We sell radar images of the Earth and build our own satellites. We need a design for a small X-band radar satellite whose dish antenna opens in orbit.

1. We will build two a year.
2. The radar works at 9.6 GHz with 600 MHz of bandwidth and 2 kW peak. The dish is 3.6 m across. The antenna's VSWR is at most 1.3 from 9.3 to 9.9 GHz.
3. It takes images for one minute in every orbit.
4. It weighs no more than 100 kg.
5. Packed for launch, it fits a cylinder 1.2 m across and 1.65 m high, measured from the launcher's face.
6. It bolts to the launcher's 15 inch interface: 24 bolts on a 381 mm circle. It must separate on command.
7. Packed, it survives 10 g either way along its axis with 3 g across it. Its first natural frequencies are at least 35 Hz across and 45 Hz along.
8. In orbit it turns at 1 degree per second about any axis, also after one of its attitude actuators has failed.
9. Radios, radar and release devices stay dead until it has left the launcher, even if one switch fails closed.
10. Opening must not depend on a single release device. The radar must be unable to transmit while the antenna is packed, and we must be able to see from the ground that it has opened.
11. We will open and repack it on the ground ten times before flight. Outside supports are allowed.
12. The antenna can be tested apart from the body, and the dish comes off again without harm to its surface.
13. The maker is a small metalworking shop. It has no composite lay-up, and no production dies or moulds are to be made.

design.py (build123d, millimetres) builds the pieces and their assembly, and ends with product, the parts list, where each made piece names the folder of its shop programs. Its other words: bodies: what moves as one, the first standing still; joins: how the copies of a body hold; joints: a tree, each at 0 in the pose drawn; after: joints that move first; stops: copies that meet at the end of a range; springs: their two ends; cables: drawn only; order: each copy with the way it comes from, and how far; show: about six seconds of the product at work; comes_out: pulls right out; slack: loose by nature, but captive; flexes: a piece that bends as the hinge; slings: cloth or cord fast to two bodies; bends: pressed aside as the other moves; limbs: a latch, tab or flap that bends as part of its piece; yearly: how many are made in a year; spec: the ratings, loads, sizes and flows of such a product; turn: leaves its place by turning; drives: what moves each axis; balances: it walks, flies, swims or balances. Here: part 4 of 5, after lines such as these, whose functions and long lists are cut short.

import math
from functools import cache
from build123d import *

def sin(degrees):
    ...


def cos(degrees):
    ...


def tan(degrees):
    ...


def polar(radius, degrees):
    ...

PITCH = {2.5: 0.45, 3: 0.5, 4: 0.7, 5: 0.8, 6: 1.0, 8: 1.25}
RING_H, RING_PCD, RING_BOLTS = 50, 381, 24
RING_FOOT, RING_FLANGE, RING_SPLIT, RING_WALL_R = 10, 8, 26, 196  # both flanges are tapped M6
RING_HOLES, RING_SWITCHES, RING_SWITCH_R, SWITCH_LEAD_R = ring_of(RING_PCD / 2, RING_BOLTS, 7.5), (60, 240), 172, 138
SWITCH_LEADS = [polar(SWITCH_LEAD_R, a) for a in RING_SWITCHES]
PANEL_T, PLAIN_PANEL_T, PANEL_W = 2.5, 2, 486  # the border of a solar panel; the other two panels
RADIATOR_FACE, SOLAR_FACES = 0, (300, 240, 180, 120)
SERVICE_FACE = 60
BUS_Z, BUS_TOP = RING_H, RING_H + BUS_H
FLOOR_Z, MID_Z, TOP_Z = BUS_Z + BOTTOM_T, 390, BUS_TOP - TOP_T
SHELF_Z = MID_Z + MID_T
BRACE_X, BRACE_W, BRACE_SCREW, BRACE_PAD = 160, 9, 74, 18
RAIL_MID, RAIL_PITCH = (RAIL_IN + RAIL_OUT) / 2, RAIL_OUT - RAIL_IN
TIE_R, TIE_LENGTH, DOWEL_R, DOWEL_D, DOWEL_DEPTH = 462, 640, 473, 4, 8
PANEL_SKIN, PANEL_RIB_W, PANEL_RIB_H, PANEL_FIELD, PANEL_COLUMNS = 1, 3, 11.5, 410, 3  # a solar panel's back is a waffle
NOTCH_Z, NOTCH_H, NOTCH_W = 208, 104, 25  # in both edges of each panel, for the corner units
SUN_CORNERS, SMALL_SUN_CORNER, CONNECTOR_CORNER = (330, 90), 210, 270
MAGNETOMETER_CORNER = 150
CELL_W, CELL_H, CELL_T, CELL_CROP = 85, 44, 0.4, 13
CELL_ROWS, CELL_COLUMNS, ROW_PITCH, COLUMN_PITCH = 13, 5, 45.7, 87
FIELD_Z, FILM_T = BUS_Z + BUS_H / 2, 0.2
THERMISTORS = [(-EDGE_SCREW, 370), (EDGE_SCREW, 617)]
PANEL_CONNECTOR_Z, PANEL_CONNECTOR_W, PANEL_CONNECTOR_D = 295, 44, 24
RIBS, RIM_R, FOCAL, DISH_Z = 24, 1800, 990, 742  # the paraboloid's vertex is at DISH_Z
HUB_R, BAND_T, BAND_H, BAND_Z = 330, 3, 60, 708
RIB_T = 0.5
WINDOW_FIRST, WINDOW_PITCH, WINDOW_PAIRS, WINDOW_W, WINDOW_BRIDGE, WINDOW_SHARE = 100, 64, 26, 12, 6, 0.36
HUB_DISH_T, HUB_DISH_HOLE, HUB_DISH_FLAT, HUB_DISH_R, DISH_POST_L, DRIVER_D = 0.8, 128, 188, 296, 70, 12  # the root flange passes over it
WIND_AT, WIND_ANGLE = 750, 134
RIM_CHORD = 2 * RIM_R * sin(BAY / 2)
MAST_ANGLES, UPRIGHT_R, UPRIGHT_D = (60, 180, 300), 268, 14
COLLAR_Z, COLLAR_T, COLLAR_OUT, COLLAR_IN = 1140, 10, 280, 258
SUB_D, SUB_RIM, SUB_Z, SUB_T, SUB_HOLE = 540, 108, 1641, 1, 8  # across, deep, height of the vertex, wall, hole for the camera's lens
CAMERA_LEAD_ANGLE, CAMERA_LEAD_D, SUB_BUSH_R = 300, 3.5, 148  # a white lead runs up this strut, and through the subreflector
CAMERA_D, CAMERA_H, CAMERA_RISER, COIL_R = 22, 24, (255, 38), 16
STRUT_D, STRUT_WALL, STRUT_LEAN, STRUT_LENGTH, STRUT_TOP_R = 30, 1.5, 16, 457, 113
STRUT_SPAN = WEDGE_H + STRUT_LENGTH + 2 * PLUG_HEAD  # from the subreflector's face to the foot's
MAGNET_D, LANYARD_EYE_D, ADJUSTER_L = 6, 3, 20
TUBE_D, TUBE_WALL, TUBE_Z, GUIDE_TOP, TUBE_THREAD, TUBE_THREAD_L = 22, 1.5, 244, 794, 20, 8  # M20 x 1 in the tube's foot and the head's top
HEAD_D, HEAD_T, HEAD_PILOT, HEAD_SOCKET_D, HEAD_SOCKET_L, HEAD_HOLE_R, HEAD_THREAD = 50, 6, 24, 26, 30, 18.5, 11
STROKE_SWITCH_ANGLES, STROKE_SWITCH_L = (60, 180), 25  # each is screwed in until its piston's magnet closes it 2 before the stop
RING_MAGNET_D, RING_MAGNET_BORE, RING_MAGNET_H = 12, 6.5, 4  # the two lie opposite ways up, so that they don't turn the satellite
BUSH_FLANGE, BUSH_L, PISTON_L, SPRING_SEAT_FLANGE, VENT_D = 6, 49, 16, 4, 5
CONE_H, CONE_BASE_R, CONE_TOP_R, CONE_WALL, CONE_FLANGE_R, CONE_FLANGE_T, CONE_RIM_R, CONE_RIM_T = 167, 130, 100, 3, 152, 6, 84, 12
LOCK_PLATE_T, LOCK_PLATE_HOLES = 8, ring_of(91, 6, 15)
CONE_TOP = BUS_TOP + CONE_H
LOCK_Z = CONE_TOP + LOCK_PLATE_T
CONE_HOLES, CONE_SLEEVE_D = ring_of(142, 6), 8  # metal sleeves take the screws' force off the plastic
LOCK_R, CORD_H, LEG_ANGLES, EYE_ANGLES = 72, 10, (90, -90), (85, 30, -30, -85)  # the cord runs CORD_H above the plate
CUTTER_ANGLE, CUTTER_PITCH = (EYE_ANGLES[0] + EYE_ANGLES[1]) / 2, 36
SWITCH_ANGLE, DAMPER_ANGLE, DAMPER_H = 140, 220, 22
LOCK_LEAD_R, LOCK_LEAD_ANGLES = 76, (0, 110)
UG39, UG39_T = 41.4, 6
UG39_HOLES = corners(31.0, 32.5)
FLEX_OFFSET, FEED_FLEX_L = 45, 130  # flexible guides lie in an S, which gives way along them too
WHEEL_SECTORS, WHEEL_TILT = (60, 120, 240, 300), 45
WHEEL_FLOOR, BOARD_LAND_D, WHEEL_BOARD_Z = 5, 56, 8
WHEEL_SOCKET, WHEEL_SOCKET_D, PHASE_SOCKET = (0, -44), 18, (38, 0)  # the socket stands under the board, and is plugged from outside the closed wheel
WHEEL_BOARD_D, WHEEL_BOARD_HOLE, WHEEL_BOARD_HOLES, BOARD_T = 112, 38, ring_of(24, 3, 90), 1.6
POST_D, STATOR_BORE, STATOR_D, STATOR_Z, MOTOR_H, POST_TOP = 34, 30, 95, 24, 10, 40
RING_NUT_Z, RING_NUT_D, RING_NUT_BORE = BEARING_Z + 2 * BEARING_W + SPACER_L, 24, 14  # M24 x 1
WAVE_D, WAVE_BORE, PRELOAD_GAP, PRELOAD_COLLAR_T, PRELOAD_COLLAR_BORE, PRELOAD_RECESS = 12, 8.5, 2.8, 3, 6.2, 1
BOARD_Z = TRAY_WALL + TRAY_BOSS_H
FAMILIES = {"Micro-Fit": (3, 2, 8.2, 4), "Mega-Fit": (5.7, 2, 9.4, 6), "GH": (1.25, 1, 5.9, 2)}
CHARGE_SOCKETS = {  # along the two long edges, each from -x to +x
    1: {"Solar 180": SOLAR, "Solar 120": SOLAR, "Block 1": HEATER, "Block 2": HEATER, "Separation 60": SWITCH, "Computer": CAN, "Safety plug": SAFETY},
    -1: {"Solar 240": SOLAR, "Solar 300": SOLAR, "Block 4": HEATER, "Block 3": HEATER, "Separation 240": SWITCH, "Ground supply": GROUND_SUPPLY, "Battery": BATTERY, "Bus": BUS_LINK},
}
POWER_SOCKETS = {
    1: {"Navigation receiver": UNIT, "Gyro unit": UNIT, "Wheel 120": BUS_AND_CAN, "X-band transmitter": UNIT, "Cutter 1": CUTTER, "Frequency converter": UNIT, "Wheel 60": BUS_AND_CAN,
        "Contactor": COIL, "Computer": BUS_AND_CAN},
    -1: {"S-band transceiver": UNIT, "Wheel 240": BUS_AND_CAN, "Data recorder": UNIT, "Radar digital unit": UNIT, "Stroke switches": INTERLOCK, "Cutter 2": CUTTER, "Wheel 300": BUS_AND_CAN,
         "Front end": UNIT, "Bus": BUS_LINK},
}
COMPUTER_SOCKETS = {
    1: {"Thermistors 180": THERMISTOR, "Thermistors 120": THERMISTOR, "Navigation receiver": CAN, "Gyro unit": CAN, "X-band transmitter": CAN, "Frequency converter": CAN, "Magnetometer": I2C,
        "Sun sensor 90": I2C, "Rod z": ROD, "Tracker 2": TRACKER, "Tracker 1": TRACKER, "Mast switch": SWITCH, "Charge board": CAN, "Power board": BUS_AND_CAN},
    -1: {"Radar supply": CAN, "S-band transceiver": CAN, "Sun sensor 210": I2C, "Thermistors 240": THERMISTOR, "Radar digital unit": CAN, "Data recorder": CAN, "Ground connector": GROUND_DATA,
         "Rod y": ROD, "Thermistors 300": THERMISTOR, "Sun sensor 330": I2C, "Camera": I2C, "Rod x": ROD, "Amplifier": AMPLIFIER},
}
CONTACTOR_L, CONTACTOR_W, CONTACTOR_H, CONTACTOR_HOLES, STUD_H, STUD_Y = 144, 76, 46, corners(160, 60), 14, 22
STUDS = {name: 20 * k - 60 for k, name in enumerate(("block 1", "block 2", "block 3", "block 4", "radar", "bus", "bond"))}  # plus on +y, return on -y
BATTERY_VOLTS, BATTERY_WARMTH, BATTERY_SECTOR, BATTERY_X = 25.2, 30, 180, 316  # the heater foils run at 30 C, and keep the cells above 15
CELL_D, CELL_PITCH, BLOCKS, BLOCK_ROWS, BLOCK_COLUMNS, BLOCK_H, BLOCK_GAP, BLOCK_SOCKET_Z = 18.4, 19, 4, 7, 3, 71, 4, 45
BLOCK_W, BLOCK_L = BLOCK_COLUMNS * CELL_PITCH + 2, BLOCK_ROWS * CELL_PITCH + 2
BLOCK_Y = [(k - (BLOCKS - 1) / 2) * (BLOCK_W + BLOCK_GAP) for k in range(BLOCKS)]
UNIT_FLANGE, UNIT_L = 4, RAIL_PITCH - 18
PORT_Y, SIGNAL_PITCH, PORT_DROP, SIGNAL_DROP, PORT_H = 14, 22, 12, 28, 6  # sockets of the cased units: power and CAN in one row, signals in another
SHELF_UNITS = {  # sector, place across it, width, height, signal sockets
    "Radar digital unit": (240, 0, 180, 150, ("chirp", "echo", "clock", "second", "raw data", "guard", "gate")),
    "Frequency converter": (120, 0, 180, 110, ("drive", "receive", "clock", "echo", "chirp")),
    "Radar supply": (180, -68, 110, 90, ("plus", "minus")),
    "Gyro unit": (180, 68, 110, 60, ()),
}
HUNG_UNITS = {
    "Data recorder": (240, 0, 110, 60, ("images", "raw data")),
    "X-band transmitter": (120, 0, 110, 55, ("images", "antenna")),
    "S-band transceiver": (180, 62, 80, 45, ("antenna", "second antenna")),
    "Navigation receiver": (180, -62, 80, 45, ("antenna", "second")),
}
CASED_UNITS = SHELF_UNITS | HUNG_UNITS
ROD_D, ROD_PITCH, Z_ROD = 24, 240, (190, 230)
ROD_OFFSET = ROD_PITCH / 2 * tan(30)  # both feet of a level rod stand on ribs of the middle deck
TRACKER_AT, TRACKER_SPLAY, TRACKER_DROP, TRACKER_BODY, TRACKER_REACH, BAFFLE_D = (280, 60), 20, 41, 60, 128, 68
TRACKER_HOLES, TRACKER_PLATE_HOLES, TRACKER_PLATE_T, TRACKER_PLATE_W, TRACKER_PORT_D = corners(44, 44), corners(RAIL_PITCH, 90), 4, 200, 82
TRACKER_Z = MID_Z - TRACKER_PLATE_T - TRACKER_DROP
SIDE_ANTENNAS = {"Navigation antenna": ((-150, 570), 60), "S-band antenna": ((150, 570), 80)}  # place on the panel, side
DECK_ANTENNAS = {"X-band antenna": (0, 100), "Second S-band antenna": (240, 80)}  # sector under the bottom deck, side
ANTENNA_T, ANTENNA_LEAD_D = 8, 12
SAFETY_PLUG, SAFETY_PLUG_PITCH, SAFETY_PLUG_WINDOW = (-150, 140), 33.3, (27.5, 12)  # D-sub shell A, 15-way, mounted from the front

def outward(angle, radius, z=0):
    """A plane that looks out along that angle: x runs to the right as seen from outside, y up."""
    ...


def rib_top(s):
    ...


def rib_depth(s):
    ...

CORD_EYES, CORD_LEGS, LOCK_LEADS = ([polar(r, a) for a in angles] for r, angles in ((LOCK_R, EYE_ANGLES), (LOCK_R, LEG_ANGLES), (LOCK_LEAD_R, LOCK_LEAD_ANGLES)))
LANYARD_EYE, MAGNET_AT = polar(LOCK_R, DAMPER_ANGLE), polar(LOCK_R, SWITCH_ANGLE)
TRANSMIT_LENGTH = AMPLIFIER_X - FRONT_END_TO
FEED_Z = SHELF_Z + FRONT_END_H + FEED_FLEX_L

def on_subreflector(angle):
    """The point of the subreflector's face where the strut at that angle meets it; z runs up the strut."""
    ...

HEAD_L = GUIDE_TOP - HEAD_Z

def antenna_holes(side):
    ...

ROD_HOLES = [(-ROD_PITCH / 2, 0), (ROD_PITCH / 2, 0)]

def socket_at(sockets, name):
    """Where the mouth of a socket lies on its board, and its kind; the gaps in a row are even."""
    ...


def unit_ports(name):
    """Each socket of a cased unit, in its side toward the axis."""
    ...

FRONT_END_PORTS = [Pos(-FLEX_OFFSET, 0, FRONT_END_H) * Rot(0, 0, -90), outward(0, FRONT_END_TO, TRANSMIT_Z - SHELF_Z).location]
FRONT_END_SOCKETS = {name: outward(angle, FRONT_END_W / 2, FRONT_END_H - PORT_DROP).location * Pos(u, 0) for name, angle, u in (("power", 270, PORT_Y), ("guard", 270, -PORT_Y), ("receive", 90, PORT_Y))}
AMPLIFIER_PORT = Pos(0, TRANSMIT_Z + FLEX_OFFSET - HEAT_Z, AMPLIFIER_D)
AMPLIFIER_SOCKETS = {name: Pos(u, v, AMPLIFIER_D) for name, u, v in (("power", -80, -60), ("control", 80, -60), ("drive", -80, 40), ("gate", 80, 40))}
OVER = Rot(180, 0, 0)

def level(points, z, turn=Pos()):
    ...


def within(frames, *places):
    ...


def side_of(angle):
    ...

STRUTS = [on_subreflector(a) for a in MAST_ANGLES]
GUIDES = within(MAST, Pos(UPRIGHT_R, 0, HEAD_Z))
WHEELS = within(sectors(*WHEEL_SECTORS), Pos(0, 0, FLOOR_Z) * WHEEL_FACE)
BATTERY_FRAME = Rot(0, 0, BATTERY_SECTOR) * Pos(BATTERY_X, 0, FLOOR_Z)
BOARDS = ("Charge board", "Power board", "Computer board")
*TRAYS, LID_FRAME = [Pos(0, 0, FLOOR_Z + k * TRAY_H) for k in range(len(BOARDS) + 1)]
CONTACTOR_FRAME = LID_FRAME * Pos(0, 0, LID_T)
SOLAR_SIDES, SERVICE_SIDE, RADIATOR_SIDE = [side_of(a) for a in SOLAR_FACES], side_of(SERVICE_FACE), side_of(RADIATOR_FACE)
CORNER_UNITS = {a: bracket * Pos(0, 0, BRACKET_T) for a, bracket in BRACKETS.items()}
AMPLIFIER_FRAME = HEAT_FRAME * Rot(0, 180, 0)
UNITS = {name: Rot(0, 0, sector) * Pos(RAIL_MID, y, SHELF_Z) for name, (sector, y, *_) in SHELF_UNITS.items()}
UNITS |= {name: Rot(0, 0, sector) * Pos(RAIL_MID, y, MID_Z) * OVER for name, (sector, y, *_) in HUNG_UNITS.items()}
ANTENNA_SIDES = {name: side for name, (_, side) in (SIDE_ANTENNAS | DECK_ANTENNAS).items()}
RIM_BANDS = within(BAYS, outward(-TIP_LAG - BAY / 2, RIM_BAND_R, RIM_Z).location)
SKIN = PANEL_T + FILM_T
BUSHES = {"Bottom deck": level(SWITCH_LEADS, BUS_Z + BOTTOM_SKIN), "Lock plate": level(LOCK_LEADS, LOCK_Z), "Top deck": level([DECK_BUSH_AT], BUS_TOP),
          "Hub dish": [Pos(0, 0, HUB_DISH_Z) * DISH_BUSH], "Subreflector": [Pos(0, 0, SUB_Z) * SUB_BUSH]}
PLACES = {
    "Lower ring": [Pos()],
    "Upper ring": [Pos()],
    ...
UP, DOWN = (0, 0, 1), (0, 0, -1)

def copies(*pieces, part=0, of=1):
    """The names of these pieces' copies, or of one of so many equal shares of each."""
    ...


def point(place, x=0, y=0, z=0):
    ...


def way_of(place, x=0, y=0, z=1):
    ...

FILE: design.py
def place_of(copy):
    piece, _, number = copy.rpartition("-")
    return PLACES[piece][int(number) - 1]


def bushes(wall):
    return [copy for copy in copies("Cable bush") if place_of(copy) in BUSHES[wall]]


def put(names, way=UP, travel=60):
    return [{"put": names, "from": list(way), "travel": travel}]


def drive_in(names, travel=30, along=UP):
    """Each copy comes in along its own axis; those that share a direction share a step."""
    steps = {}
    for name in names:
        steps.setdefault(tuple(way_of(place_of(name), *along)), []).append(name)
    return [step for way, alike in steps.items() for step in put(alike, way, travel)]


def aside(group, steps, way, travel):
    return [{"group": group, "steps": steps}, *put([f"@{group}"], way, travel)]


def made(material, finish, **more):
    return {"material": material, "finish": finish, **more}


def unit(name, grams, finish="aluminium", material="aluminium 6061-T6", **more):
    return {"bought": name, "grams": grams, "finish": finish, "material": material, **more}


def thread(place, d, depth, male=False, pitch=None):
    """A thread that runs from a place down its z axis."""
    return {"male": male, "d": d, "pitch": pitch or PITCH[d], "from": point(place), "to": point(place, z=-depth)}


def threads(places, d, depth):
    return [thread(place, d, depth) for place in places]


AL, SHEET_AL, SPRING_STRIP = "aluminium 6061-T6", "aluminium 5052-H32", "stainless spring steel 301"
MADE = {
    "Rib": made(SPRING_STRIP, "#a88a55 paint", flexible=True),
    "Mesh gore": made("fabric", "#f5b428 clear"),
    "Rim band": made("fabric", "#cfa468 cloth"),
    "Rib tip": made(AL, "aluminium"),
    "Rim swivel": made(AL, "aluminium"),
    "Root band": made("titanium grade 2", "titanium"),
    "Root flange": made("titanium grade 2", "titanium"),
    "Hub pillar": made(AL, "aluminium"),
    "Hub dish": made(SHEET_AL, "white paint"),
    "Retainer": made(SPRING_STRIP, "white paint", flexible=True),
    "Hub cone": made("PA12", "#efe6d2 plastic"),
    "Feed guide": made(AL, "aluminium"),
    "Guide flange": made(AL, "aluminium"),
    "Feed transition": made(AL, "aluminium"),
    "Horn throat": made(AL, "white paint", inside="aluminium"),
    "Horn": made("aluminium 3003-H14", "white paint", inside="aluminium"),
    "Collar": made(AL, "aluminium"),
    "Release pin": made("stainless steel 303", "stainless steel"),
    "Strut foot": made(AL, "aluminium"),
    "Strut": made("phenolic laminate", "#d9d4c8 plastic"),
    "Strut plug": made(AL, "aluminium"),
    "Strut wedge": made(AL, "aluminium"),
    "Subreflector": made(SHEET_AL, "#3b3526 paint"),
    "Lifting lug": made("PA12", "black plastic"),
    "Upright": made(AL, "aluminium"),
    "Guide tube": made(AL, "aluminium", threads=[thread(OVER, TUBE_THREAD, TUBE_THREAD_L + 2, pitch=1)]),
    "Guide bush": made("acetal (POM)", "white plastic", threads=[thread(Pos(0, 0, -2), TUBE_THREAD, TUBE_THREAD_L - 2, True, 1)]),
    "Piston": made("acetal (POM)", "white plastic"),
    "Spring seat": made(AL, "aluminium", threads=[thread(Pos(0, 0, SPRING_SEAT_FLANGE + TUBE_THREAD_L), TUBE_THREAD, TUBE_THREAD_L - 2, True, 1)]),
    "Lift spring": made("stainless steel 304", "stainless steel"),
    "Bottom deck": made("aluminium 7075-T6", "aluminium"),
    "Middle deck": made(AL, "aluminium"),
    "Top deck": made(AL, "aluminium"),
    "Lower post": made(AL, "aluminium"),
    "Upper post": made(AL, "aluminium"),
    "Solar panel": made(AL, "aluminium"),
    "Insulating film": made("PPSU", "#a8741a plastic"),
    "Radiator panel": made(AL, "#6b6670 paint"),
    "Service panel": made(AL, "#6b6670 paint"),
    "Corner bracket": made(AL, "white paint"),
    "Heat plate": made(AL, "aluminium"),
    "Tracker plate": made(AL, "aluminium"),
    "Tray": made(AL, "aluminium"),
    "Tray lid": made(AL, "aluminium"),
    "Power board": made("FR4", "green plastic"),
    "Computer board": made("FR4", "green plastic"),
    "Battery tray": made("phenolic laminate", "#8a5a2b plastic"),
    "Battery pad": made("foam", "#b5563a rubber"),
    "Battery hood": made(SHEET_AL, "aluminium"),
    "Wheel bracket": made(SHEET_AL, "aluminium"),
    "Wheel base": made(AL, "aluminium", threads=[thread(Pos(0, 0, POST_TOP), RING_NUT_D, POST_TOP - RING_NUT_Z + 1, pitch=1)]),
    "Wheel cover": made(AL, "black anodised aluminium"),
    "Wheel shaft": made("stainless steel 303", "stainless steel"),
    "Flywheel": made("stainless steel 303", "stainless steel"),
    "Bearing spacer": made("stainless steel 303", "stainless steel"),
    "Ring nut": made("stainless steel 303", "stainless steel", threads=[thread(Pos(0, 0, POST_TOP - RING_NUT_Z), RING_NUT_D, POST_TOP - RING_NUT_Z, True, 1)]),
    "Wheel board": made("FR4", "green plastic"),
    "Charge board": made("FR4", "green plastic"),
    "Shear frame": made(AL, "aluminium"),
    "Core brace": made(AL, "aluminium"),
    "Lock plate": made(AL, "aluminium"),
    "Mast seat": made("stainless steel 303", "stainless steel"),
    "Stop sleeve": made(AL, "aluminium"),
    "Root plate": made("titanium grade 2", "titanium"),
    "Rim spring": made(SPRING_STRIP, "stainless steel", flexible=True),
    "Rim clamp": made(AL, "aluminium"),
    "Mesh ring": made("titanium grade 2", "titanium"),
    "Guide head": made(AL, "aluminium", threads=[thread(Pos(0, 0, HEAD_L), TUBE_THREAD, TUBE_THREAD_L + 2, pitch=1)]),
    "Focus shim": made("stainless steel 304", "stainless steel"),
    "Preload collar": made("stainless steel 303", "stainless steel"),
}
STANDARD = {
    "ISO4762 M2.5x8": ["Wheel board screw"],
    "ISO4762 M3x8": ["Corner unit screw", "Antenna screw", "Deck antenna screw", "Board screw", "Release screw"],
    "ISO4762 M3x12": ["Bracket screw"],
    "ISO4762 M4x8": ["Contactor screw"],
    "ISO4762 M4x10": ["Wheel screw"],
    "ISO4762 M4x12": ["Wheel bracket screw", "Shelf screw", "Hanger screw", "Tracker screw", "Guide screw"],
    "ISO4762 M4x16": ["Battery screw", "Foot screw", "Lock plate screw", "Guide head screw"],
    "ISO4762 M4x20": ["Rod screw"],
    "ISO4762 M4x25": ["Feed screw"],
    "ISO4762 M5x16": ["Amplifier screw", "Cone screw"],
    "ISO4762 M5x20": ["Heat plate screw", "Core head screw"],
    "ISO4762 M5x50": ["Hub screw"],
    "ISO4762 M5x110": ["Stack screw"],
    "ISO4762 M6x20": ["Ring bolt"],
    "ISO4762 M6x30": ["Piston screw"],
    "ISO7380 M3x4": ["Retainer screw"],
    "ISO7380 M3x6": ["Flywheel screw", "Root bolt"],
    "ISO7380 M3x8": ["Tip screw", "Rim screw"],
    "ISO7380 M4x8": ["Panel screw", "Hub dish screw"],
    "ISO7380 M4x12": ["Panel rod screw"],
    "ISO7380 M6x16": ["Subreflector screw"],
    "ISO10642 M5x20": ["Seat screw"],
    "ISO10642 M5x25": ["Core foot screw"],
    "ISO10642 M6x20": ["Collar screw"],
    "ISO7040 M6": ["Tie nut", "Preload nut"],
    "ISO4035 M8": ["Adjuster nut"],
    "ISO7089 M6": ["Tie washer", "Piston washer"],
    "ISO2338 3x6": ["Root dowel"],
    "ISO2338 4x16": ["End dowel"],
    "ISO2338 4x24": ["Middle dowel"],
    "ROD M6x20": ["Strut stud"],
    "INSERT M4x8": ["Feed insert"],
    "MAGNET 6x3": ["Magnet"],
    "BEARING 608": ["Bearing inner ring", "Bearing outer ring"],  # stainless, with vacuum grease
}
SEPARATION_RING = "motorised separation ring 15 inch, with springs and two separation switches"
MOTOR = "frameless brushless motor 104 x 10, 28 V, 0.045 N m/A, 2.3 A peak, with Hall sensors"
BOUGHT = {
    "Lower ring": unit(SEPARATION_RING, 1850, threads=threads(level(RING_HOLES, 0, OVER), 6, RING_FOOT)),
    "Upper ring": unit(SEPARATION_RING, 780, threads=threads(level(RING_HOLES, RING_H), 6, RING_FLANGE)),
    "Stator": unit(MOTOR, 190, "copper", "copper"),
    "Rotor": unit(MOTOR, 90, "blackened steel", "mild steel S235"),
    "Tie rod": unit(f"titanium stud bolt M6 x {TIE_LENGTH}, threaded at both ends", 80, "titanium", "titanium grade 2", threads=[thread(place, 6, 20, True) for place in (Pos(), Pos(0, 0, -TIE_LENGTH) * OVER)]),
    "Hub nut": {"bought": "CLINCH M5", "finish": "stainless steel", "material": "stainless steel 420"},  # the hardened kind, for sheet to 88 HRB, since it clinches into titanium
    "Pivot screw": unit("shoulder screw 4 x 20, M3", 3, "stainless steel", "stainless steel 304", threads=[thread(Pos(), 3, 5, True)]),
    "Cell string": unit("solar string of 13 triple-junction cells with cover glass, bypass diodes and a blocking diode, 31 V 0.6 A", 58, "#08080c plastic", "glass"),
    "Panel thermistor": unit("thermistor pad 10 k", 1, "white plastic", "PET"),
    "Panel connector": unit("panel connector, 15-way, with terminal bars", 20, "black plastic", "PBT-GF30"),
    "Battery block": unit("lithium-ion battery 7S3P 18650, 25.2 V 9 Ah, with protection circuit, thermistor and 5 W heater", 1150, "#3f6fb5 plastic", "PC"),
    "Contactor": unit("sealed contactor 28 V 200 A with 160 A fuse, a tap with 30 A fuse, and bus bars", 650, "black plastic", "PBT-GF30"),
    "Radar supply": unit("step-up converter, 18 to 30 V in, 32 V 1.8 kW out, with soft start", 1800, "black anodised aluminium"),
    "Power amplifier": unit("X-band pulse amplifier, 2 kW peak, 24 to 34 V, 1.7 kW", 7500, "gold", threads=threads(within([AMPLIFIER_PORT], *level(UG39_HOLES, 0)), 4, 9)),
    "Front end": unit("X-band circulator with limiter, guard switch and low-noise amplifier, 28 V 3 W", 1600, "gold", threads=threads(within(FRONT_END_PORTS, *level(UG39_HOLES, 0)), 4, 9)),
    "Transmit guide": unit(f"flexible waveguide WR-90 x {TRANSMIT_LENGTH:g}, flanges UG-39", 190, "black rubber", "brass C260"),
    "Flexible feed guide": unit(f"flexible waveguide WR-90 x {FEED_FLEX_L}, flanges UG-39", 140, "black rubber", "brass C260"),
    "Radar digital unit": unit("radar timing unit, chirp generator and digitiser, 600 MHz, 28 V 70 W", 4200, "black anodised aluminium"),
    "Frequency converter": unit("X-band frequency converter, 9.6 GHz, 28 V 30 W", 3100, "black anodised aluminium"),
    "Data recorder": unit("data recorder 768 GB, with a fast input and output, 28 V 15 W", 1100, "black anodised aluminium"),
    "X-band transmitter": unit("X-band transmitter, 28 V 25 W", 1000, "gold"),
    "Navigation receiver": unit("satellite navigation receiver, 28 V 2 W", 450, "gold"),
    "S-band transceiver": unit("S-band transceiver for two antennas, 28 V 8 W", 700, "gold"),
    "Gyro unit": unit("three-axis fibre-optic gyro, 28 V 6 W", 800, "black anodised aluminium"),
    "Star tracker": unit("star tracker with baffle, 5 V 1.5 W", 420, "black anodised aluminium", threads=threads(level(TRACKER_HOLES, 0), 4, 9)),
    "Torque rod": unit("magnetic torque rod 12 A m2, 28 V 2 W", 520, "#8a4a22 plastic", "copper", threads=threads(level(ROD_HOLES, 0, OVER), 4, 12)),
    "Sun sensor": unit("sun sensor 5 V", 40, "#d99a2b plastic"),
    "Small sun sensor": unit("wide-angle sun sensor 5 V", 15, "white plastic"),
    "Magnetometer": unit("three-axis magnetometer 5 V", 15, "white plastic"),
    "Ground connector": unit("ground test and charging connector, 25-way", 35, "#8c8560 paint"),
    "Safety plug": unit("safety plug and socket, D-sub 15-way", 25, "red plastic", threads=threads(level([(-SAFETY_PLUG_PITCH / 2, 0), (SAFETY_PLUG_PITCH / 2, 0)], 0, OVER), 3, 7)),
    "Retainer cord": unit("braided aramid cord 3, knotted to two loops", 2, "#efe9dc cloth", "fabric"),
    "Cable bush": unit("slit cable bush 12 x 5, low outgassing", 1, "white plastic", "silicone"),
    "Cord cutter": unit("thermal cord cutter 28 V 15 W", 18, "#d8c9a0 plastic"),
    "Mast damper": unit("viscous rate damper with lanyard reel, 1000 N s/m, 300 mm", 60),
    "Cord adjuster": unit("sprung cable adjuster M8 x 20, bored 3.5, 650 N", 30, "stainless steel", "stainless steel 304", threads=[thread(Pos(), 8, ADJUSTER_L, True)]),
    "Cord eye": unit("polished eye bolt M6, bore 6, 2 kN", 9, "stainless steel", "stainless steel 304", threads=[thread(Pos(), 6, LOCK_PLATE_T - 1, True)]),
    "Mast switch": unit("reed switch, flanged, 28 V 0.5 A", 12, "black plastic", "PBT-GF30"),
    "Stroke switch": unit(f"reed switch, barrel M6 x {STROKE_SWITCH_L}, 28 V 0.5 A", 4, "stainless steel", "stainless steel 304", threads=[thread(Pos(), 6, STROKE_SWITCH_L - 4, True)]),
    "Piston magnet": unit(f"samarium-cobalt ring magnet {RING_MAGNET_D} x {RING_MAGNET_BORE} x {RING_MAGNET_H}", 3, "stainless steel", "mild steel S235"),
    "Camera": unit("monitor camera with 190 degree lens, I2C, 5 V 0.5 W", 25, "white paint"),
    "Wave washer": unit(f"crest-to-crest wave spring for bearing preload, {WAVE_D} x {WAVE_BORE}, 4.3 free, 20 N/mm", 0.4, "stainless steel", SPRING_STRIP),
    "Cone washer": unit("wide washer ISO 7093 M5", 1.4, "stainless steel", "stainless steel 304"),
    "Cone sleeve": unit(f"spacer sleeve M5, {CONE_SLEEVE_D} x {CONE_FLANGE_T}", 1, "stainless steel", "stainless steel 304"),
    "Dish post": unit(f"aluminium hexagon spacer M4 x {DISH_POST_L}, male and female", 10, threads=[thread(Pos(), 4, 8, True), thread(Pos(0, 0, DISH_POST_L), 4, 10)]),
    **{name: unit(f"{name}, patch {side} x {side}", side**2 // 70, "white plastic", threads=threads(level(antenna_holes(side), 0, OVER), 3, ANTENNA_T)) for name, side in ANTENNA_SIDES.items()},
}

BAY_NUMBERS, WHEEL_NUMBERS = range(1, RIBS + 1), range(1, len(WHEELS) + 1)


def behind(k):
    """The rib that lies outside rib k."""
    return k % RIBS + 1


def in_bay(k, *pieces):
    return copies(*pieces, part=k - 1, of=RIBS)


def in_wheel(k, *pieces):
    return copies(*pieces, part=k - 1, of=len(WHEELS))


MOVING = {
    "mast": [*copies("Piston", "Piston magnet", "Piston washer", "Piston screw", "Upright", "Stop sleeve", "Collar", "Collar screw", "Release pin", "Magnet", "Cord adjuster", "Adjuster nut",
                     "Strut foot", "Foot screw", "Strut stud", "Strut plug", "Strut", "Strut wedge", "Subreflector", "Subreflector screw", "Lifting lug", "Camera"), *bushes("Subreflector")],
    **{f"wheel {k}": in_wheel(k, "Wheel shaft", "Bearing inner ring", "Wave washer", "Preload collar", "Preload nut", "Flywheel", "Flywheel screw", "Rotor") for k in WHEEL_NUMBERS},
    **{f"rib {k}": in_bay(k, "Rib", "Rib tip", "Tip screw", "Pivot screw") for k in BAY_NUMBERS},
    **{f"rim {k}": [*in_bay(k, "Rim swivel", "Rim clamp", "Rim screw"), *in_bay(behind(k), "Rim band", "Rim spring", "Mesh gore")] for k in BAY_NUMBERS},
}
ELSEWHERE = {"Lower ring-1", *(copy for body in MOVING.values() for copy in body)}
WOUND = {f"rib {k}": WIND_ANGLE for k in BAY_NUMBERS}
RAISED = {f"retainer {k}": 90 for k in BAY_NUMBERS}


def wheel_steps(k):
    """The upper bearing is pressed on by its inner ring, and then goes into the base with the shaft, so that no force crosses the balls."""
    axis, own = way_of(WHEELS[k - 1]), lambda *pieces: in_wheel(k, *pieces)
    back = [-v for v in axis]
    lower, upper = (list(rings) for rings in zip(own("Bearing inner ring"), own("Bearing outer ring")))
    return aside(f"wheel {k}", [
        *(step for names in (own("Wheel base"), lower, own("Bearing spacer"), own("Wheel board"), own("Wheel board screw"), own("Stator")) for step in put(names, axis, 50)),
        *aside(f"spindle {k}", [*put(own("Wheel shaft"), axis), *put(own("Ring nut"), back, 40), *put(upper, back, 40)], axis, 50),
        *(step for piece in ("Wave washer", "Preload collar", "Preload nut") for step in put(own(piece), back, 20)),
        *aside(f"flywheel {k}", [*put(own("Flywheel"), axis), *put(own("Rotor"), back, 20)], axis, 30),
        *put(own("Flywheel screw"), axis, 10), *put(own("Wheel cover"), axis), *put(own("Wheel bracket"), back, 20), *put(own("Wheel screw"), axis, 20),
    ], UP, 340)


def panel_steps(k):
    face, own = way_of(SOLAR_SIDES[k]), lambda *pieces: copies(*pieces, part=k, of=len(SOLAR_SIDES))
    front = [step for pieces in (["Solar panel"], ["Insulating film"], ["Cell string", "Panel thermistor"]) for step in put(own(*pieces), face, 10)]
    return aside(f"solar panel {k + 1}", [*front, *put(own("Panel connector"), [-v for v in face], 20)], face, 40)


def each(*pieces, way=UP, travel=60):
    """One step a piece, in this order."""
    return [step for piece in pieces for step in put(copies(piece), way, travel)]


def in_guide(k, piece):
    """That guide's copy; the third has no switch and no magnet."""
    return copies(piece)[k:k + 1]


def guide_steps(k):
    below = [step for piece in ("Stroke switch", "Guide tube", "Spring seat") if in_guide(k, piece) for step in put(in_guide(k, piece), DOWN, 40)]
    return [*aside(f"guide {k + 1}", [*put(in_guide(k, "Guide head")), *below], DOWN, 140), *drive_in(in_guide(k, "Focus shim"), HEAD_D, (-1, 0, 0))]


def upright_steps(k):
    magnet = in_guide(k, "Piston magnet")
    piston = aside(f"piston {k + 1}", [*put(in_guide(k, "Piston")), *put(magnet)], DOWN, 20) if magnet else put(in_guide(k, "Piston"), DOWN, 20)
    above, below = ([step for piece in pieces for step in put(in_guide(k, piece), DOWN, 170)] for pieces in (("Guide bush", "Stop sleeve"), ("Piston washer", "Piston screw")))
    return aside(f"upright {k + 1}", [*put(in_guide(k, "Upright")), *above, *piston, *below], UP, 190)


# The top deck with the mast and the feed; every screw is still in the open
ANTENNA_BASE = [
    *each("Top deck"), *put(bushes("Top deck")), *(step for k in range(len(GUIDES)) for step in guide_steps(k)), *each("Guide head screw", way=DOWN, travel=20),
    *aside("hub cone", [*each("Hub cone", "Feed insert"), *aside("launch lock", [
        *each("Lock plate", "Mast seat"), *each("Seat screw", way=DOWN), *each("Cord eye", "Cord cutter", "Mast switch", "Mast damper", "Release screw"), *put(bushes("Lock plate"))], UP, 20),
        *each("Lock plate screw", travel=30)], UP, 130),
    *each("Cone sleeve", "Cone washer", "Cone screw", "Dish post", travel=25), *each("Hub dish", travel=220), *each("Hub dish screw", travel=20), *drive_in(bushes("Hub dish"), 10),
    *each("Lift spring", travel=560), *(step for k in range(len(GUIDES)) for step in upright_steps(k)),
    *aside("collar", [*each("Collar", "Release pin"), *each("Magnet", way=DOWN), *(step for k in (1, 2) for step in aside(f"adjuster {k}", [
        *put([f"Cord adjuster-{k}"]), *put([f"Adjuster nut-{k}"], DOWN)], UP, 30))], UP, 40),
    *each("Collar screw", "Strut foot"), *each("Foot screw", way=DOWN),
    *aside("feed guide", [*each("Feed guide", "Feed transition"), *each("Guide flange", way=DOWN, travel=10)], UP, 520),
    *aside("horn", each("Horn throat", "Horn"), UP, 260), *each("Feed screw", travel=30),
    *drive_in(copies("Strut stud")),
    *(step for k, axis in enumerate(way_of(strut) for strut in STRUTS) for step in aside(f"strut {k + 1}", [
        *put([f"Strut-{k + 1}"], axis), *drive_in(copies("Strut plug", part=k, of=3), 30, DOWN)], axis, 15)),
    *drive_in(copies("Strut wedge", of=2), 10), *aside("subreflector", [*each("Subreflector", "Lifting lug", "Camera"), *drive_in(bushes("Subreflector"), 10)], UP, 40),
    *drive_in(copies("Strut wedge", part=1, of=2), 10, DOWN), *drive_in(copies("Subreflector screw"), 20),
]
# Built, meshed and measured on its own; the ribs are fastened from inside the hub, which stays open
REFLECTOR = [
    *each("Root flange", "Hub nut", "Root band", "Mesh ring"), *each("Retainer", "Retainer screw", "Hub pillar", way=DOWN, travel=10),
    *(step for k in BAY_NUMBERS for step in (*drive_in(in_bay(k, "Rib"), 100, (0, 1, 0)), *put(in_bay(k, "Root plate"), UP, 70),
                                              *drive_in(in_bay(k, "Root dowel"), HUB_R, DOWN), *drive_in(in_bay(k, "Root bolt"), HUB_R))),
    *drive_in(copies("Rib tip"), 20, DOWN), *drive_in(copies("Tip screw"), 12), *each("Rim swivel", "Pivot screw", travel=30),
    *(step for k, band in enumerate(RIM_BANDS, 1) for step in aside(f"rim band {k}", [*put([f"Rim band-{k}"]), *drive_in([f"Rim spring-{k}"], RIM_CHORD, (1, 0, 0))], way_of(band), 30)),
    *drive_in(copies("Rim clamp"), 10, (1, 0, 0)), *drive_in(copies("Rim screw"), 10),
    *(step for k in BAY_NUMBERS for step in put(in_bay(k, "Mesh gore"), UP, 100)),
]
SERVICE_WAY, RADIATOR_WAY = way_of(SERVICE_SIDE), way_of(RADIATOR_SIDE)
ORDER = [
    *put(copies("Lower ring", "Upper ring")),
    *aside("core", [*each("Bottom deck", "Shear frame", "Core brace"), *each("Core foot screw", *DECK_ANTENNAS, way=DOWN, travel=30), *each("Deck antenna screw", travel=20)], UP, 60),
    *each("Ring bolt", travel=30), *put(bushes("Bottom deck")),
    *(step for k in WHEEL_NUMBERS for step in wheel_steps(k)), *each("Wheel bracket screw", travel=20),
    *aside("battery", [*each("Battery tray", "Battery block", travel=80), *aside("battery hood", [*each("Battery hood"), *each("Battery pad", way=DOWN, travel=80)], UP, 80)], way_of(BATTERY_FRAME, 1, 0, 0), 220),
    *each("Battery screw", travel=30),
    *(step for k, board in enumerate(BOARDS) for step in aside(f"tray {k + 1}", [*put([f"Tray-{k + 1}"]), *each(board), *put(copies("Board screw", part=k, of=len(BOARDS)))], UP, 340)),
    *each("Tray lid", "Stack screw", "Contactor", "Contactor screw", travel=240),
    *put(copies("End dowel", of=2)), *each("Lower post", "Middle dowel"),
    *aside("radar shelf", [
        *each("Middle deck"),
        *put(["Torque rod-1"]), *put(["Torque rod-2"], DOWN), *drive_in(copies("Rod screw")),
        *aside("star trackers", [*each("Tracker plate"), *each("Star tracker", way=DOWN), *each("Tracker screw")], DOWN, 20),
        *put(copies(*HUNG_UNITS), DOWN), *each("Hanger screw", way=DOWN),
        *put(copies(*SHELF_UNITS, "Front end")), *each("Shelf screw"),
        *aside("amplifier", [*each("Heat plate"), *drive_in(copies("Power amplifier")), *drive_in(copies("Amplifier screw"))], UP, 20),
        *each("Heat plate screw", way=DOWN),
        *each("Transmit guide", travel=200), *each("Flexible feed guide"), *drive_in(copies("Guide screw")[:-4], 15),
    ], UP, 180),
    *each("Core head screw", travel=30), *each("Upper post"), *put(copies("End dowel", part=1, of=2)),
    *aside("antenna base", ANTENNA_BASE, UP, 450), *each("Tie rod", travel=TIE_LENGTH + 10), *each("Tie washer", "Tie nut", travel=20),
    *({"put": [screw], "path": [[0, 0, -13], [math.copysign(UG39, place_of(screw).position.X), 0, 0]]} for screw in copies("Guide screw")[-4:]),
    *aside("reflector", REFLECTOR, UP, 1100), *each("Hub screw", way=DOWN), {"put": copies("Retainer cord"), "in_place": "tied"},  # its screws are reached through the open sides of the bus
    *(step for k in range(len(SOLAR_SIDES)) for step in panel_steps(k)),
    *aside("service panel", [*each("Service panel", *SIDE_ANTENNAS, "Safety plug", way=SERVICE_WAY, travel=20), *put(["Torque rod-3"], [-v for v in SERVICE_WAY], 30),
                             *drive_in(copies("Antenna screw", "Panel rod screw"), 15)], SERVICE_WAY, 60),
    *each("Radiator panel", way=RADIATOR_WAY),
    *drive_in(copies("Panel screw"), 12),
    *drive_in(copies("Corner bracket")), *drive_in(copies("Sun sensor", "Small sun sensor", "Ground connector", "Magnetometer")), *drive_in(copies("Bracket screw", "Corner unit screw"), 15),
]

JOINS = [
    *(["Root band-1", other, "weld"] for other in ("Root flange-1", "Mesh ring-1")),  # TIG, from inside
    *([nut, "Root flange-1", "press"] for nut in copies("Hub nut")),
    *([pillar, "Root flange-1", "glue"] for pillar in copies("Hub pillar")),
    *([f"Retainer cord-{k}", f"Retainer-{k}", "tie"] for k in BAY_NUMBERS),
    *([f"Mesh gore-{k}", "Mesh ring-1", "glue"] for k in BAY_NUMBERS),
    *([f"Mesh gore-{k}", f"Rim band-{k}", "sew"] for k in BAY_NUMBERS),  # its long edges are held to the two ribs by their lacing threads
    *([dowel, other, "press"] for k in BAY_NUMBERS for dowel in in_bay(k, "Root dowel") for other in ("Root band-1", f"Rib-{k}")),
    *([screw, f"Rib-{k}", "glue"] for k in BAY_NUMBERS for screw in in_bay(k, "Tip screw")),  # heads staked with epoxy
    *([dowel, deck, "press"] for deck, dowels in (("Bottom deck-1", copies("End dowel", of=2)), ("Middle deck-1", copies("Middle dowel"))) for dowel in dowels),
    *([dowel, post, "press"] for dowel, post in zip(copies("End dowel", part=1, of=2), copies("Upper post"))),
    *([insert, "Hub cone-1", "press"] for insert in copies("Feed insert")),  # knurled, and melted in
    *([pin, "Collar-1", "glue"] for pin in copies("Release pin")),
    *([bush, f"{wall}-1", "press"] for wall in BUSHES for bush in bushes(wall)),
    ["Battery pad-1", "Battery hood-1", "glue"],
    *([tube, head, "glue"] for tube, head in zip(copies("Guide tube"), copies("Guide head"))),
    *([sleeve, rod, "glue"] for sleeve, rod in zip(copies("Stop sleeve"), copies("Upright"))),
    *([connector, panel, "glue"] for connector, panel in zip(copies("Panel connector"), copies("Solar panel"))),
    ["Magnet-1", "Collar-1", "glue"],
    *([f"Strut plug-{k + 1}", f"Strut-{k // 2 + 1}", "glue"] for k in range(6)),
    *([copy, "Subreflector-1", "glue"] for copy in copies("Lifting lug", "Camera")),
    *([a, b, "braze"] for a, b in (("Guide flange-1", "Feed guide-1"), ("Feed transition-1", "Feed guide-1"), ("Horn-1", "Horn throat-1"))),
    *([f"Insulating film-{k + 1}", other, "glue"] for k in range(len(SOLAR_SIDES)) for other in copies("Solar panel", "Cell string", "Panel thermistor", part=k, of=len(SOLAR_SIDES))),
    *([f"Stator-{k}", f"Wheel base-{k}", "glue"] for k in WHEEL_NUMBERS),
    *([f"Rotor-{k}", f"Flywheel-{k}", "glue"] for k in WHEEL_NUMBERS),
    *([in_wheel(k, "Bearing inner ring")[1], f"Wheel shaft-{k}", "press"] for k in WHEEL_NUMBERS),
]

# ================================================================ Harness and hold-down cord

WHITE, RED, BLACK, BLUE, COAX = "white plastic", "red plastic", "black plastic", "blue plastic", "copper"
CHARGE_LANE, POWER_LANE, DATA_LANE = 118, 102, 84  # where leads turn up, beside the stack
LOW_RUN, SIDE_RUN, POWER_RUN, DATA_RUN, SIGNAL_RUN = FLOOR_Z + 22, 262, 310, 322, 334  # heights at which they cross the core and its braces
RISER_X, BRACE_GAP = 135, 22  # where they pass the middle deck; room each side of a brace's middle
FIELD_V, LEAD_U, LEAD_PITCH = CELL_ROWS // 2 * ROW_PITCH + CELL_H / 2, PANEL_W / 2 - NOTCH_W + 2.7, 1.2


def lead(d, finish, *path, body="bus"):
    """A cable along straight runs, with each corner bent to three and a half diameters."""
    path = [Vector(*p) for p in path]
    ways = [(b - a).normalized() for a, b in zip(path, path[1:])]
    through = [(path[0], ways[0])]
    for corner, before, after in zip(path[1:], ways, ways[1:]):
        reach = 3.5 * d * tan(before.get_angle(after) / 2)
        through += [(corner - before * max(reach, 1), before), (corner + after * max(reach, 1), after)] if reach > 0.05 else []
    through.append((path[-1], ways[-1]))
    return {"d": d, "finish": finish, "through": [[body, [round(v, 1) for v in p], [round(v, 3) for v in way]] for p, way in through]}


def from_board(tray, sockets, lane, name, z, beside):
    """Out of a tray's window and, if z is given, up to that height."""
    x, y, (family, _) = socket_at(sockets, name)
    mouth, lane = point(tray, x + beside, y, BOARD_Z + BOARD_T + FAMILIES[family][3]), math.copysign(lane, y)
    return [mouth, (mouth[0], lane, mouth[2]), *([(mouth[0], lane, z)] if z else [])]


def charge(name, z=None, beside=0):
    return from_board(TRAYS[0], CHARGE_SOCKETS, CHARGE_LANE, name, z, beside)


def power(name, z=None, beside=0):
    return from_board(TRAYS[1], POWER_SOCKETS, POWER_LANE, name, z, beside)


def data(name, z=None):
    return from_board(TRAYS[2], COMPUTER_SOCKETS, DATA_LANE, name, z, 0)


def at(angle, x, y, z):
    """A point in a sector's own frame."""
    return point(Rot(0, 0, angle), x, y, z)


def on_face(face, u, z, out):
    return point(side_of(face), u, z, out)


def past_brace(sector, y, z):
    """Out of the core, through an opening of that sector's brace."""
    return [at(sector, BRACE_X + side * BRACE_GAP, y, z) for side in (-1, 1)]


def into(socket, reach=20, beside=0, deep=PORT_H):
    return [point(socket, beside, 0, deep + out) for out in (reach, 0)]


def to_port(name, port, z):
    """From the height z in the core to a socket of a cased unit: past a brace if it hangs, and up through the middle deck if it stands."""
    sector, socket = CASED_UNITS[name][0], UNITS[name] * unit_ports(name)[port]
    _, y, height = point(Rot(0, 0, -sector) * socket)
    if name in HUNG_UNITS:
        return [*past_brace(sector, max(-BRACE_GAP, min(BRACE_GAP, y)), z), *into(socket, 16)]
    return [*(at(sector, RISER_X, math.copysign(max(26, min(48, abs(y))), y), h) for h in (z, height)), *into(socket)]


def on_shelf(name, port):
    return into(UNITS[name] * unit_ports(name)[port], 45)


def to_amplifier(socket, beside=0):
    return into(AMPLIFIER_FRAME * AMPLIFIER_SOCKETS[socket], 50, beside)


def to_front_end(socket):
    return into(Pos(0, 0, SHELF_Z) * FRONT_END_SOCKETS[socket], 40)


def to_stud(name, side, z):
    return [(STUDS[name], side * STUD_Y, z), point(CONTACTOR_FRAME, STUDS[name], side * STUD_Y, CONTACTOR_H + STUD_H)]


def string_leads(face):
    """Each string's plus goes round the left of the field and its minus round the right, through the panel's notches to the connector behind it."""
    lie, behind_ribs = SKIN + 1, -PANEL_RIB_H - 5
    for side in (-1, 1):
        for column in range(CELL_COLUMNS):
            u, lane = (column - CELL_COLUMNS // 2) * COLUMN_PITCH * side, (CELL_COLUMNS - 1 - column) // 2
            end = side * (1 if column % 2 else -1)
            edge, margin, notch = FIELD_Z + end * (FIELD_V + 2.4 + lane * LEAD_PITCH), side * (LEAD_U + (lane - 1) * LEAD_PITCH), NOTCH_Z + end * (36 + 2 * lane)
            socket = PANEL_CONNECTOR_Z + 2 * column - 6
            yield lead(1, WHITE, *(on_face(face, *p) for p in (
                (u, FIELD_Z + end * (FIELD_V - 2), lie), (u + side * 6, edge, lie), (margin, edge, lie), (margin, notch, lie), (margin, notch, behind_ribs),
                (side * 60, socket, behind_ribs), (side * PANEL_CONNECTOR_W / 2, socket, behind_ribs))))
    for u, z in THERMISTORS:
        side, top = math.copysign(1, u), NOTCH_Z + NOTCH_H / 2
        yield lead(1, WHITE, *(on_face(face, *p) for p in (
            (u, z - 8, lie), (side * (LEAD_U + 2 * LEAD_PITCH), z - 24, lie), (side * (LEAD_U + 2 * LEAD_PITCH), top + 10, lie), (side * LEAD_U, top - 7, lie), (side * LEAD_U, top - 7, behind_ribs),
            (side * 60, PANEL_CONNECTOR_Z + 6, behind_ribs), (side * PANEL_CONNECTOR_W / 2, PANEL_CONNECTOR_Z + 6, behind_ribs))))


def panel_leads(face):
    """Plus, minus and the thermistors, from the boards past the mast's tube to a panel's connector."""
    mouth = PANEL_T - PANEL_SKIN - PANEL_CONNECTOR_D
    for d, finish, y, start in ((1.8, RED, -19, charge(f"Solar {face}", PANEL_CONNECTOR_Z, -1.5)), (1.8, BLACK, -16, charge(f"Solar {face}", PANEL_CONNECTOR_Z, 1.5)),
                                (2.5, WHITE, 17, data(f"Thermistors {face}", PANEL_CONNECTOR_Z))):
        yield lead(d, finish, *start, past_brace(face, y, PANEL_CONNECTOR_Z)[0], on_face(face, y, PANEL_CONNECTOR_Z, mouth))


def wheel_leads(sector, wheel):
    x, y = WHEEL_SOCKET
    yield lead(3, RED, *power(f"Wheel {sector}"), *past_brace(sector, -45, LOW_RUN), at(sector, 205, -95, LOW_RUN), point(wheel, x, -100, -30), point(wheel, x, y, -30), point(wheel, x, y, WHEEL_BOARD_Z - 10))
    yield lead(3, RED, point(wheel, *PHASE_SOCKET, WHEEL_BOARD_Z + BOARD_T), point(wheel, *PHASE_SOCKET, STATOR_Z))


def battery_leads(k, block):
    """Plus and return to the block's own studs; heater and thermistor to the charge board."""
    socket, side = block * outward(270, BLOCK_L / 2, BLOCK_SOCKET_Z).location, math.copysign(1, BLOCK_Y[k - 1])
    for pole, finish in ((1, RED), (-1, BLACK)):
        start, z = into(socket, 32, 4 * pole, 2.5)[::-1], SIDE_RUN + 5 * pole
        y = side * (56 + 10 * (abs(BLOCK_Y[k - 1]) > BLOCK_W))
        yield lead(4.5, finish, *start, (*start[1][:2], z - 50), *past_brace(BATTERY_SECTOR, y, z)[::-1], *to_stud(f"block {k}", pole, z + 5 * k))
    y = -math.copysign(40, socket_at(CHARGE_SOCKETS, f"Block {k}")[1])
    yield lead(2, WHITE, *charge(f"Block {k}"), at(BATTERY_SECTOR, 110, math.copysign(CHARGE_LANE - 20, y), LOW_RUN), *past_brace(BATTERY_SECTOR, y, LOW_RUN),
               *into(socket * Pos(0, -6), 30, 0, 2.5))


def radar_leads(pole, finish, stud):
    """From the contactor up to the radar supply, and from there across the shelf to the amplifier."""
    inlet, riser = UNITS["Radar supply"] * unit_ports("Radar supply")["power"], (-112, 32 + 9 * pole)
    yield lead(8, finish, *to_stud("radar", pole, POWER_RUN - 10)[::-1], (*riser, POWER_RUN), (*riser, inlet.position.Z), *into(inlet, 35, 5 * pole))
    yield lead(8, finish, *on_shelf("Radar supply", stud)[::-1], *to_amplifier("power", -8 * pole))


def corner_lead(d, start, corner, side, half_width):
    """Past a brace and behind a panel, through its notch and into the side of a corner unit."""
    face, z = corner - side * 30, PANEL_CONNECTOR_Z - 5
    path = [*past_brace(face, side * 20, z), at(face, 230, side * 95, z), at(face, 350, side * 165, z), *(on_face(face, side * LEAD_U, NOTCH_Z, out) for out in (-45, 9))]
    return lead(d, WHITE, *start, *path, point(CORNER_UNITS[corner], -side * half_width, 0, 8))


def to_lock_plate(riser, beside_guide, hole):
    """Up through the middle deck, beside the feed guide through the top deck, and through a bush of the lock plate."""
    return [(*riser, POWER_RUN), (*riser, FEED_Z - 60), (*beside_guide, FEED_Z - 40), (*beside_guide, CONE_TOP - 60), (*hole, CONE_TOP - 30), (*hole, LOCK_Z + 14)]


def up_to_guide(angle, x, y):
    """Up through the middle deck, and over the shelf's units to a place under the top deck."""
    return [at(angle, *p) for p in ((RISER_X, 32, DATA_RUN), (RISER_X, 32, TOP_Z - 80), (x, y, TOP_Z - 80))]


def coil(body, start, turns, z):
    """Close turns about the upright that carries the camera's lead, four points to a turn."""
    frame, pitch = Rot(0, 0, CAMERA_LEAD_ANGLE) * Pos(UPRIGHT_R, 0, z), CAMERA_LEAD_D + 1
    places = [frame * Rot(0, 0, start + 90 * k) * Pos(COIL_R, 0, k * pitch / 4) for k in range(round(4 * turns) + 1)]
    return [[body, point(place), way_of(place, 0, 1, pitch / (2 * math.pi * COIL_R))] for place in places]


def camera_lead():
    """Through the top deck and the hub dish, coiled round an upright, and up the outside of a strut."""
    own, strut, outside = lambda *p: at(CAMERA_LEAD_ANGLE, *p), on_subreflector(CAMERA_LEAD_ANGLE), UPRIGHT_R + COIL_R
    (dish,), (sub,), beside = BUSHES["Hub dish"], BUSHES["Subreflector"], (STRUT_D + CAMERA_LEAD_D) / 2 + 0.5
    below = lead(CAMERA_LEAD_D, WHITE, *data("Camera", DATA_RUN), *up_to_guide(CAMERA_LEAD_ANGLE, *CAMERA_RISER), own(*CAMERA_RISER, BUS_TOP + 20), point(dish, z=-25), point(dish, z=8))
    above = lead(CAMERA_LEAD_D, WHITE, own(outside, 0, COLLAR_Z), own(outside, 0, COLLAR_Z + 40), *(point(strut, beside, 0, z) for z in (80 - STRUT_SPAN, -110)),
                 point(sub, z=14), point(sub, z=-25), own(45, 0, SUB_Z + 18), own(CAMERA_D / 2, 0, SUB_Z + 18), body="mast")
    inside = [own(UPRIGHT_R - COIL_R, 0, z) for z in (GUIDE_TOP + 30, COLLAR_Z - 45)]
    return {**below, "through": [*below["through"], *coil("bus", 180, 3.75, GUIDE_TOP - 4), ["bus", inside[0], UP], ["mast", inside[1], UP], *coil("mast", 270, 1, COLLAR_Z - 25), *above["through"]]}


def side_antenna_lead(antenna, radio):
    u, z = SIDE_ANTENNAS[antenna][0]
    riser = [at(SERVICE_FACE, RISER_X, math.copysign(45, u), h) for h in (z, SIGNAL_RUN)]
    return lead(3.6, COAX, *into(PLACES[antenna][0] * OVER, 40, 0, 10)[::-1], *riser, *to_port(radio, "antenna", SIGNAL_RUN))


def lacing(k):
    """The thread that sews two gores to a rib: down from the mesh, through a pair of windows, and up again."""
    rib, through = PLACES["Rib"][k - 1], []
    for pair in range(WINDOW_PAIRS):
        middle = WINDOW_FIRST + pair * WINDOW_PITCH
        for ahead, side in ((-WINDOW_PITCH / 2, 0), (-(WINDOW_W + WINDOW_BRIDGE) / 2, 1), ((WINDOW_W + WINDOW_BRIDGE) / 2, -1)):
            slope = math.degrees(math.atan((middle + ahead) / (2 * FOCAL)))
            place = (middle + ahead * cos(slope), rib_top(middle) - rib_depth(middle) / 2 + ahead * sin(slope), RIB_T / 2) if side else (middle + ahead, rib_top(middle + ahead) - 2, -1)
            through.append(["bus" if middle < WIND_AT else f"rib {k}", point(rib, *place), [round(v, 3) for v in way_of(rib, cos(slope), sin(slope), 0.4 * side)]])
    return {"d": 0.8, "finish": WHITE, "through": through}


# Rails
#   BATTERY 25.2 V (23 to 28.5), 36 Ah: four blocks in parallel on the contactor's bars, 25 A in each lead. The bond lead is the one point where the circuit
#     meets the structure. Four solar faces (3 A each; 31 V cold, 26 V at 88 C) charge it through a boost stage each, which passes the current straight on
#     while the face has volts to spare, and else holds it at the peak power that its thermistors give. Comparators on the charge board short the faces at 28.5 V
#     and free them at 27 V, with or without the controller, and each block's protection circuit backs them up. That board also reads each block's thermistor and drives its heater, 0.2 A.
#   RADAR, 85 A during a pass: from the contactor (160 A fuse) to the radar supply, which gives the amplifier 32 V and 53 A. The power board drives the coil, 0.2 A.
#   BUS, 15 A at most: from the contactor's tap (30 A fuse) through the charge board to the power board, where each load has a fuse and a switch; computer
#     and S-band come on by themselves. 5 V and 3.3 V are made on the boards. Apart from the heavy leads and the solar ones, each cable carries its own return.
#   SENSORS 5 V, 0.75 A: made on the computer board behind its own fuse, apart from the processor's 3.3 V, and measured by a shunt. Each tracker, sun sensor,
#     the magnetometer and the camera has its own fuse (0.75 A for a tracker, else 0.25 A) and switch: a short sheds that branch alone, and a latch-up is switched off.
#   GROUND: through the ground connector the battery is charged and measured. On the launcher it feeds the computer board alone, behind a diode; nothing reaches the bus.
# Stop circuit: the bus has one source. Its current flows through the safety plug, and then through two switches in series, each worked by its own separation
#   switch. While any of the three is open, cutters, contactor, radios, wheels and rods have no supply. Each cutter also needs its own arm switch and its own fire switch.
#   The contactor's coil returns through the two stroke switches, side by side: it can close only with the mast at its upper stop, and not with their plug pulled.
# Motors: each wheel has its own three-phase driver, current shunt and three Hall sensors on the wheel board, 2.3 A peak, and one lead (BUS and CAN)
#   to the power board. There are no brakes. Each torque rod has an H-bridge on the computer board, 0.1 A.
# Sensors: star trackers and cased units speak CAN to the computer board; sun sensors, magnetometer and camera I2C, each on its own channel; thermistors and the
#   mast switch go to its inputs. The mast switch reports the release, the stroke switches the top of the stroke, and the camera shows that ribs and rim are out.
# Radar: the digital unit times each pulse from the converter's clock and the navigation receiver's second, gates the amplifier and guards the front end; the
#   computer only enables it. Echoes go on to the recorder, and from there to the X-band transmitter.
CABLES = [
    *(cable for face in SOLAR_FACES for cable in (*string_leads(face), *panel_leads(face))),
    *(cable for k, block in enumerate(PLACES["Battery block"], 1) for cable in battery_leads(k, block)),
    *(lead(3.5, finish, *charge("Battery", SIDE_RUN, 4 * pole), *to_stud("bus", pole, SIDE_RUN + 10 + 5 * pole)) for pole, finish in ((1, RED), (-1, BLACK))),
    lead(3, BLACK, *to_stud("bond", -1, SIDE_RUN - 10)[::-1], *(point(CONTACTOR_FRAME, *CONTACTOR_HOLES[2], z) for z in (SIDE_RUN - 10 - CONTACTOR_FRAME.position.Z, UNIT_FLANGE + 4))),
    *(lead(3.5, finish, *charge("Bus", None, 3 * pole), (*charge("Bus", None, 3 * pole)[1][:2], power("Bus")[0][2]), power("Bus", None, 3 * pole)[0]) for pole, finish in ((1, RED), (-1, BLACK))),
    *(cable for pole, finish, stud in ((1, RED, "plus"), (-1, BLACK, "minus")) for cable in radar_leads(pole, finish, stud)),
    lead(2, WHITE, *power("Contactor", CONTACTOR_FRAME.position.Z + 20), point(CONTACTOR_FRAME, power("Contactor")[0][0], CONTACTOR_W / 2, 20)),
    *(lead(2, WHITE, *charge(f"Separation {a}")[:1], (charge(f"Separation {a}")[0][0], 0.7 * y, LOW_RUN - 8), (x, y, LOW_RUN - 8), (x, y, RING_H - 10), at(a, RING_SWITCH_R - 10, 0, RING_H - 10))
      for a, (x, y) in zip(RING_SWITCHES, SWITCH_LEADS)),
    lead(6, RED, *charge("Safety plug", SIDE_RUN - 30), *past_brace(SERVICE_FACE, -55, SIDE_RUN - 10), at(SERVICE_FACE, 290, -125, SIDE_RUN - 30), *into(PLACES["Safety plug"][0] * OVER, 50, 0, 12)),
    lead(3, RED, *power("Computer"), (*power("Computer")[1][:2], data("Power board")[0][2]), data("Power board")[0]),
    lead(2, BLUE, *charge("Computer", data("Charge board")[0][2]), *data("Charge board")[::-1]),
    *(cable for sector, wheel in zip(WHEEL_SECTORS, WHEELS) for cable in wheel_leads(sector, wheel)),
    *(lead(3, RED, *power(name, POWER_RUN), *to_port(name, "power", POWER_RUN)) for name in UNITS if name != "Radar supply"),
    *(lead(2.5, BLUE, *data(name, DATA_RUN), *to_port(name, "CAN", DATA_RUN)) for name in UNITS),
    lead(2, RED, *power("Front end", POWER_RUN), *((PORT_Y, -112, z) for z in (POWER_RUN + 30, to_front_end("power")[0][2])), to_front_end("power")[1]),
    lead(2.5, BLUE, *data("Amplifier", DATA_RUN), *((RISER_X, -40, z) for z in (DATA_RUN, to_amplifier("control")[0][2])), *to_amplifier("control")),
    *(lead(2.5, BLUE, *data(f"Tracker {k}", TRACKER_Z), *past_brace(SERVICE_FACE, side * BRACE_GAP, TRACKER_Z), *into(tracker * outward(180, TRACKER_BODY / 2, -TRACKER_DROP).location, 25))
      for k, side, tracker in zip((1, 2), (-1, 1), PLACES["Star tracker"])),
    *(corner_lead(2, data(f"Sun sensor {corner}", SIDE_RUN), corner, 1, half_width) for corner, half_width in (*((corner, 12) for corner in SUN_CORNERS), (SMALL_SUN_CORNER, 10))),
    corner_lead(2, data("Magnetometer", SIDE_RUN), MAGNETOMETER_CORNER, 1, 10),
    corner_lead(2, data("Ground connector", SIDE_RUN), CONNECTOR_CORNER, 1, 10),
    corner_lead(3.5, charge("Ground supply", SIDE_RUN), CONNECTOR_CORNER, -1, 10),
    lead(2, WHITE, *data("Rod x", DATA_RUN), *((36, -110, z) for z in (DATA_RUN + 20, SHELF_Z + 13)), (36, -ROD_OFFSET - ROD_D / 2 + 1, SHELF_Z + 13)),
    lead(2, WHITE, *data("Rod y", DATA_RUN), (-30, -40, MID_Z - 13), (-ROD_OFFSET + ROD_D / 2 - 1, -40, MID_Z - 13)),
    lead(2, WHITE, *data("Rod z", SIDE_RUN), *past_brace(SERVICE_FACE, 55, SIDE_RUN), *(on_face(SERVICE_FACE, Z_ROD[0], SIDE_RUN, -out) for out in (60, ROD_D))),
    *(lead(2, RED, *power(f"Cutter {k}", POWER_RUN - 20), *to_lock_plate((RISER_X - 15, side * 40), (26, side * 4), (LOCK_LEAD_R, side * 1.1)), (*polar(90, side * 25), LOCK_Z + 14),
           point(cutter, 12, -side * 12, CORD_H), point(cutter, 7, -side * 9, CORD_H)) for k, side, cutter in zip((1, 2), (1, -1), PLACES["Cord cutter"])),
    lead(2, WHITE, *data("Mast switch", POWER_RUN - 20), *to_lock_plate((25, 110), (0, 26), LOCK_LEADS[1]), point(PLACES["Mast switch"][0], 0, -CUTTER_PITCH / 2 + 5, 14)),
    *(lead(2, WHITE, *power("Stroke switches", DATA_RUN, 6 * side), *up_to_guide(a, UPRIGHT_R - HEAD_HOLE_R, 0), point(switch, z=-STROKE_SWITCH_L))
      for a, side, switch in zip(STROKE_SWITCH_ANGLES, (1, -1), PLACES["Stroke switch"])),
    camera_lead(),
    # Radar chain
    *(lead(3.6, COAX, *on_shelf("Radar digital unit", signal)[::-1], *on_shelf("Frequency converter", signal)) for signal in ("chirp", "echo", "clock")),
    lead(3.6, COAX, *on_shelf("Frequency converter", "drive")[::-1], *to_amplifier("drive")),
    lead(3.6, COAX, *on_shelf("Frequency converter", "receive")[::-1], *to_front_end("receive")),
    lead(2.5, COAX, *on_shelf("Radar digital unit", "gate")[::-1], *to_amplifier("gate")),
    lead(2.5, COAX, *on_shelf("Radar digital unit", "guard")[::-1], *to_front_end("guard")),
    lead(2.5, COAX, *to_port("Navigation receiver", "second", SIGNAL_RUN)[::-1], *to_port("Radar digital unit", "second", SIGNAL_RUN)),
    lead(3.6, BLUE, *to_port("Radar digital unit", "raw data", POWER_RUN)[::-1], *to_port("Data recorder", "raw data", POWER_RUN)),
    lead(3.6, BLUE, *to_port("Data recorder", "images", SIGNAL_RUN)[::-1], *to_port("X-band transmitter", "images", SIGNAL_RUN)),
    # Antennas
    side_antenna_lead("Navigation antenna", "Navigation receiver"),
    side_antenna_lead("S-band antenna", "S-band transceiver"),
    lead(3.6, COAX, *into(PLACES["X-band antenna"][0] * OVER, 40, 0, 10)[::-1], *((RISER_X, 0, z) for z in (BUS_Z + 50, SIGNAL_RUN)), *to_port("X-band transmitter", "antenna", SIGNAL_RUN)),
    lead(3.6, COAX, *into(PLACES["Second S-band antenna"][0] * OVER, 22, 0, 10)[::-1], *(at(DECK_ANTENNAS["Second S-band antenna"][0], *p) for p in (
        (RAIL_MID, 105, BUS_Z + 32), (RAIL_MID, 105, SIDE_RUN), (BRACE_X + BRACE_GAP, 55, SIDE_RUN), (BRACE_X - BRACE_GAP, 55, SIDE_RUN))), *to_port("S-band transceiver", "second antenna", SIGNAL_RUN)),
    *(lead(3, WHITE, (*leg, COLLAR_Z + ADJUSTER_L + 20), (*leg, COLLAR_Z - length), body="mast") for leg, length in zip(CORD_LEGS, (55, 220))),
    {"d": 1.5, "finish": WHITE, "through": [["bus", [*LANYARD_EYE, LOCK_Z + DAMPER_H], UP], ["mast", [*LANYARD_EYE, COLLAR_Z + COLLAR_T + 2], UP]]},
    *(lacing(k) for k in BAY_NUMBERS),
]

product = {
    "name": "X-band radar satellite with a 3.6 m wrapped-rib reflector",
    "yearly": 2,
    "pieces": {**{name: {"folder": name.lower().replace(" ", "_"), **words} for name, words in MADE.items()},
               **{name: {"bought": size, "finish": "brass" if "INSERT" in size else "stainless steel"} for size, names in STANDARD.items() for name in names}, **BOUGHT},
    "bodies": {"launcher": ["Lower ring-1"], "bus": [copy for copy in copies(*PLACES) if copy not in ELSEWHERE], **MOVING},
    "joins": JOINS,
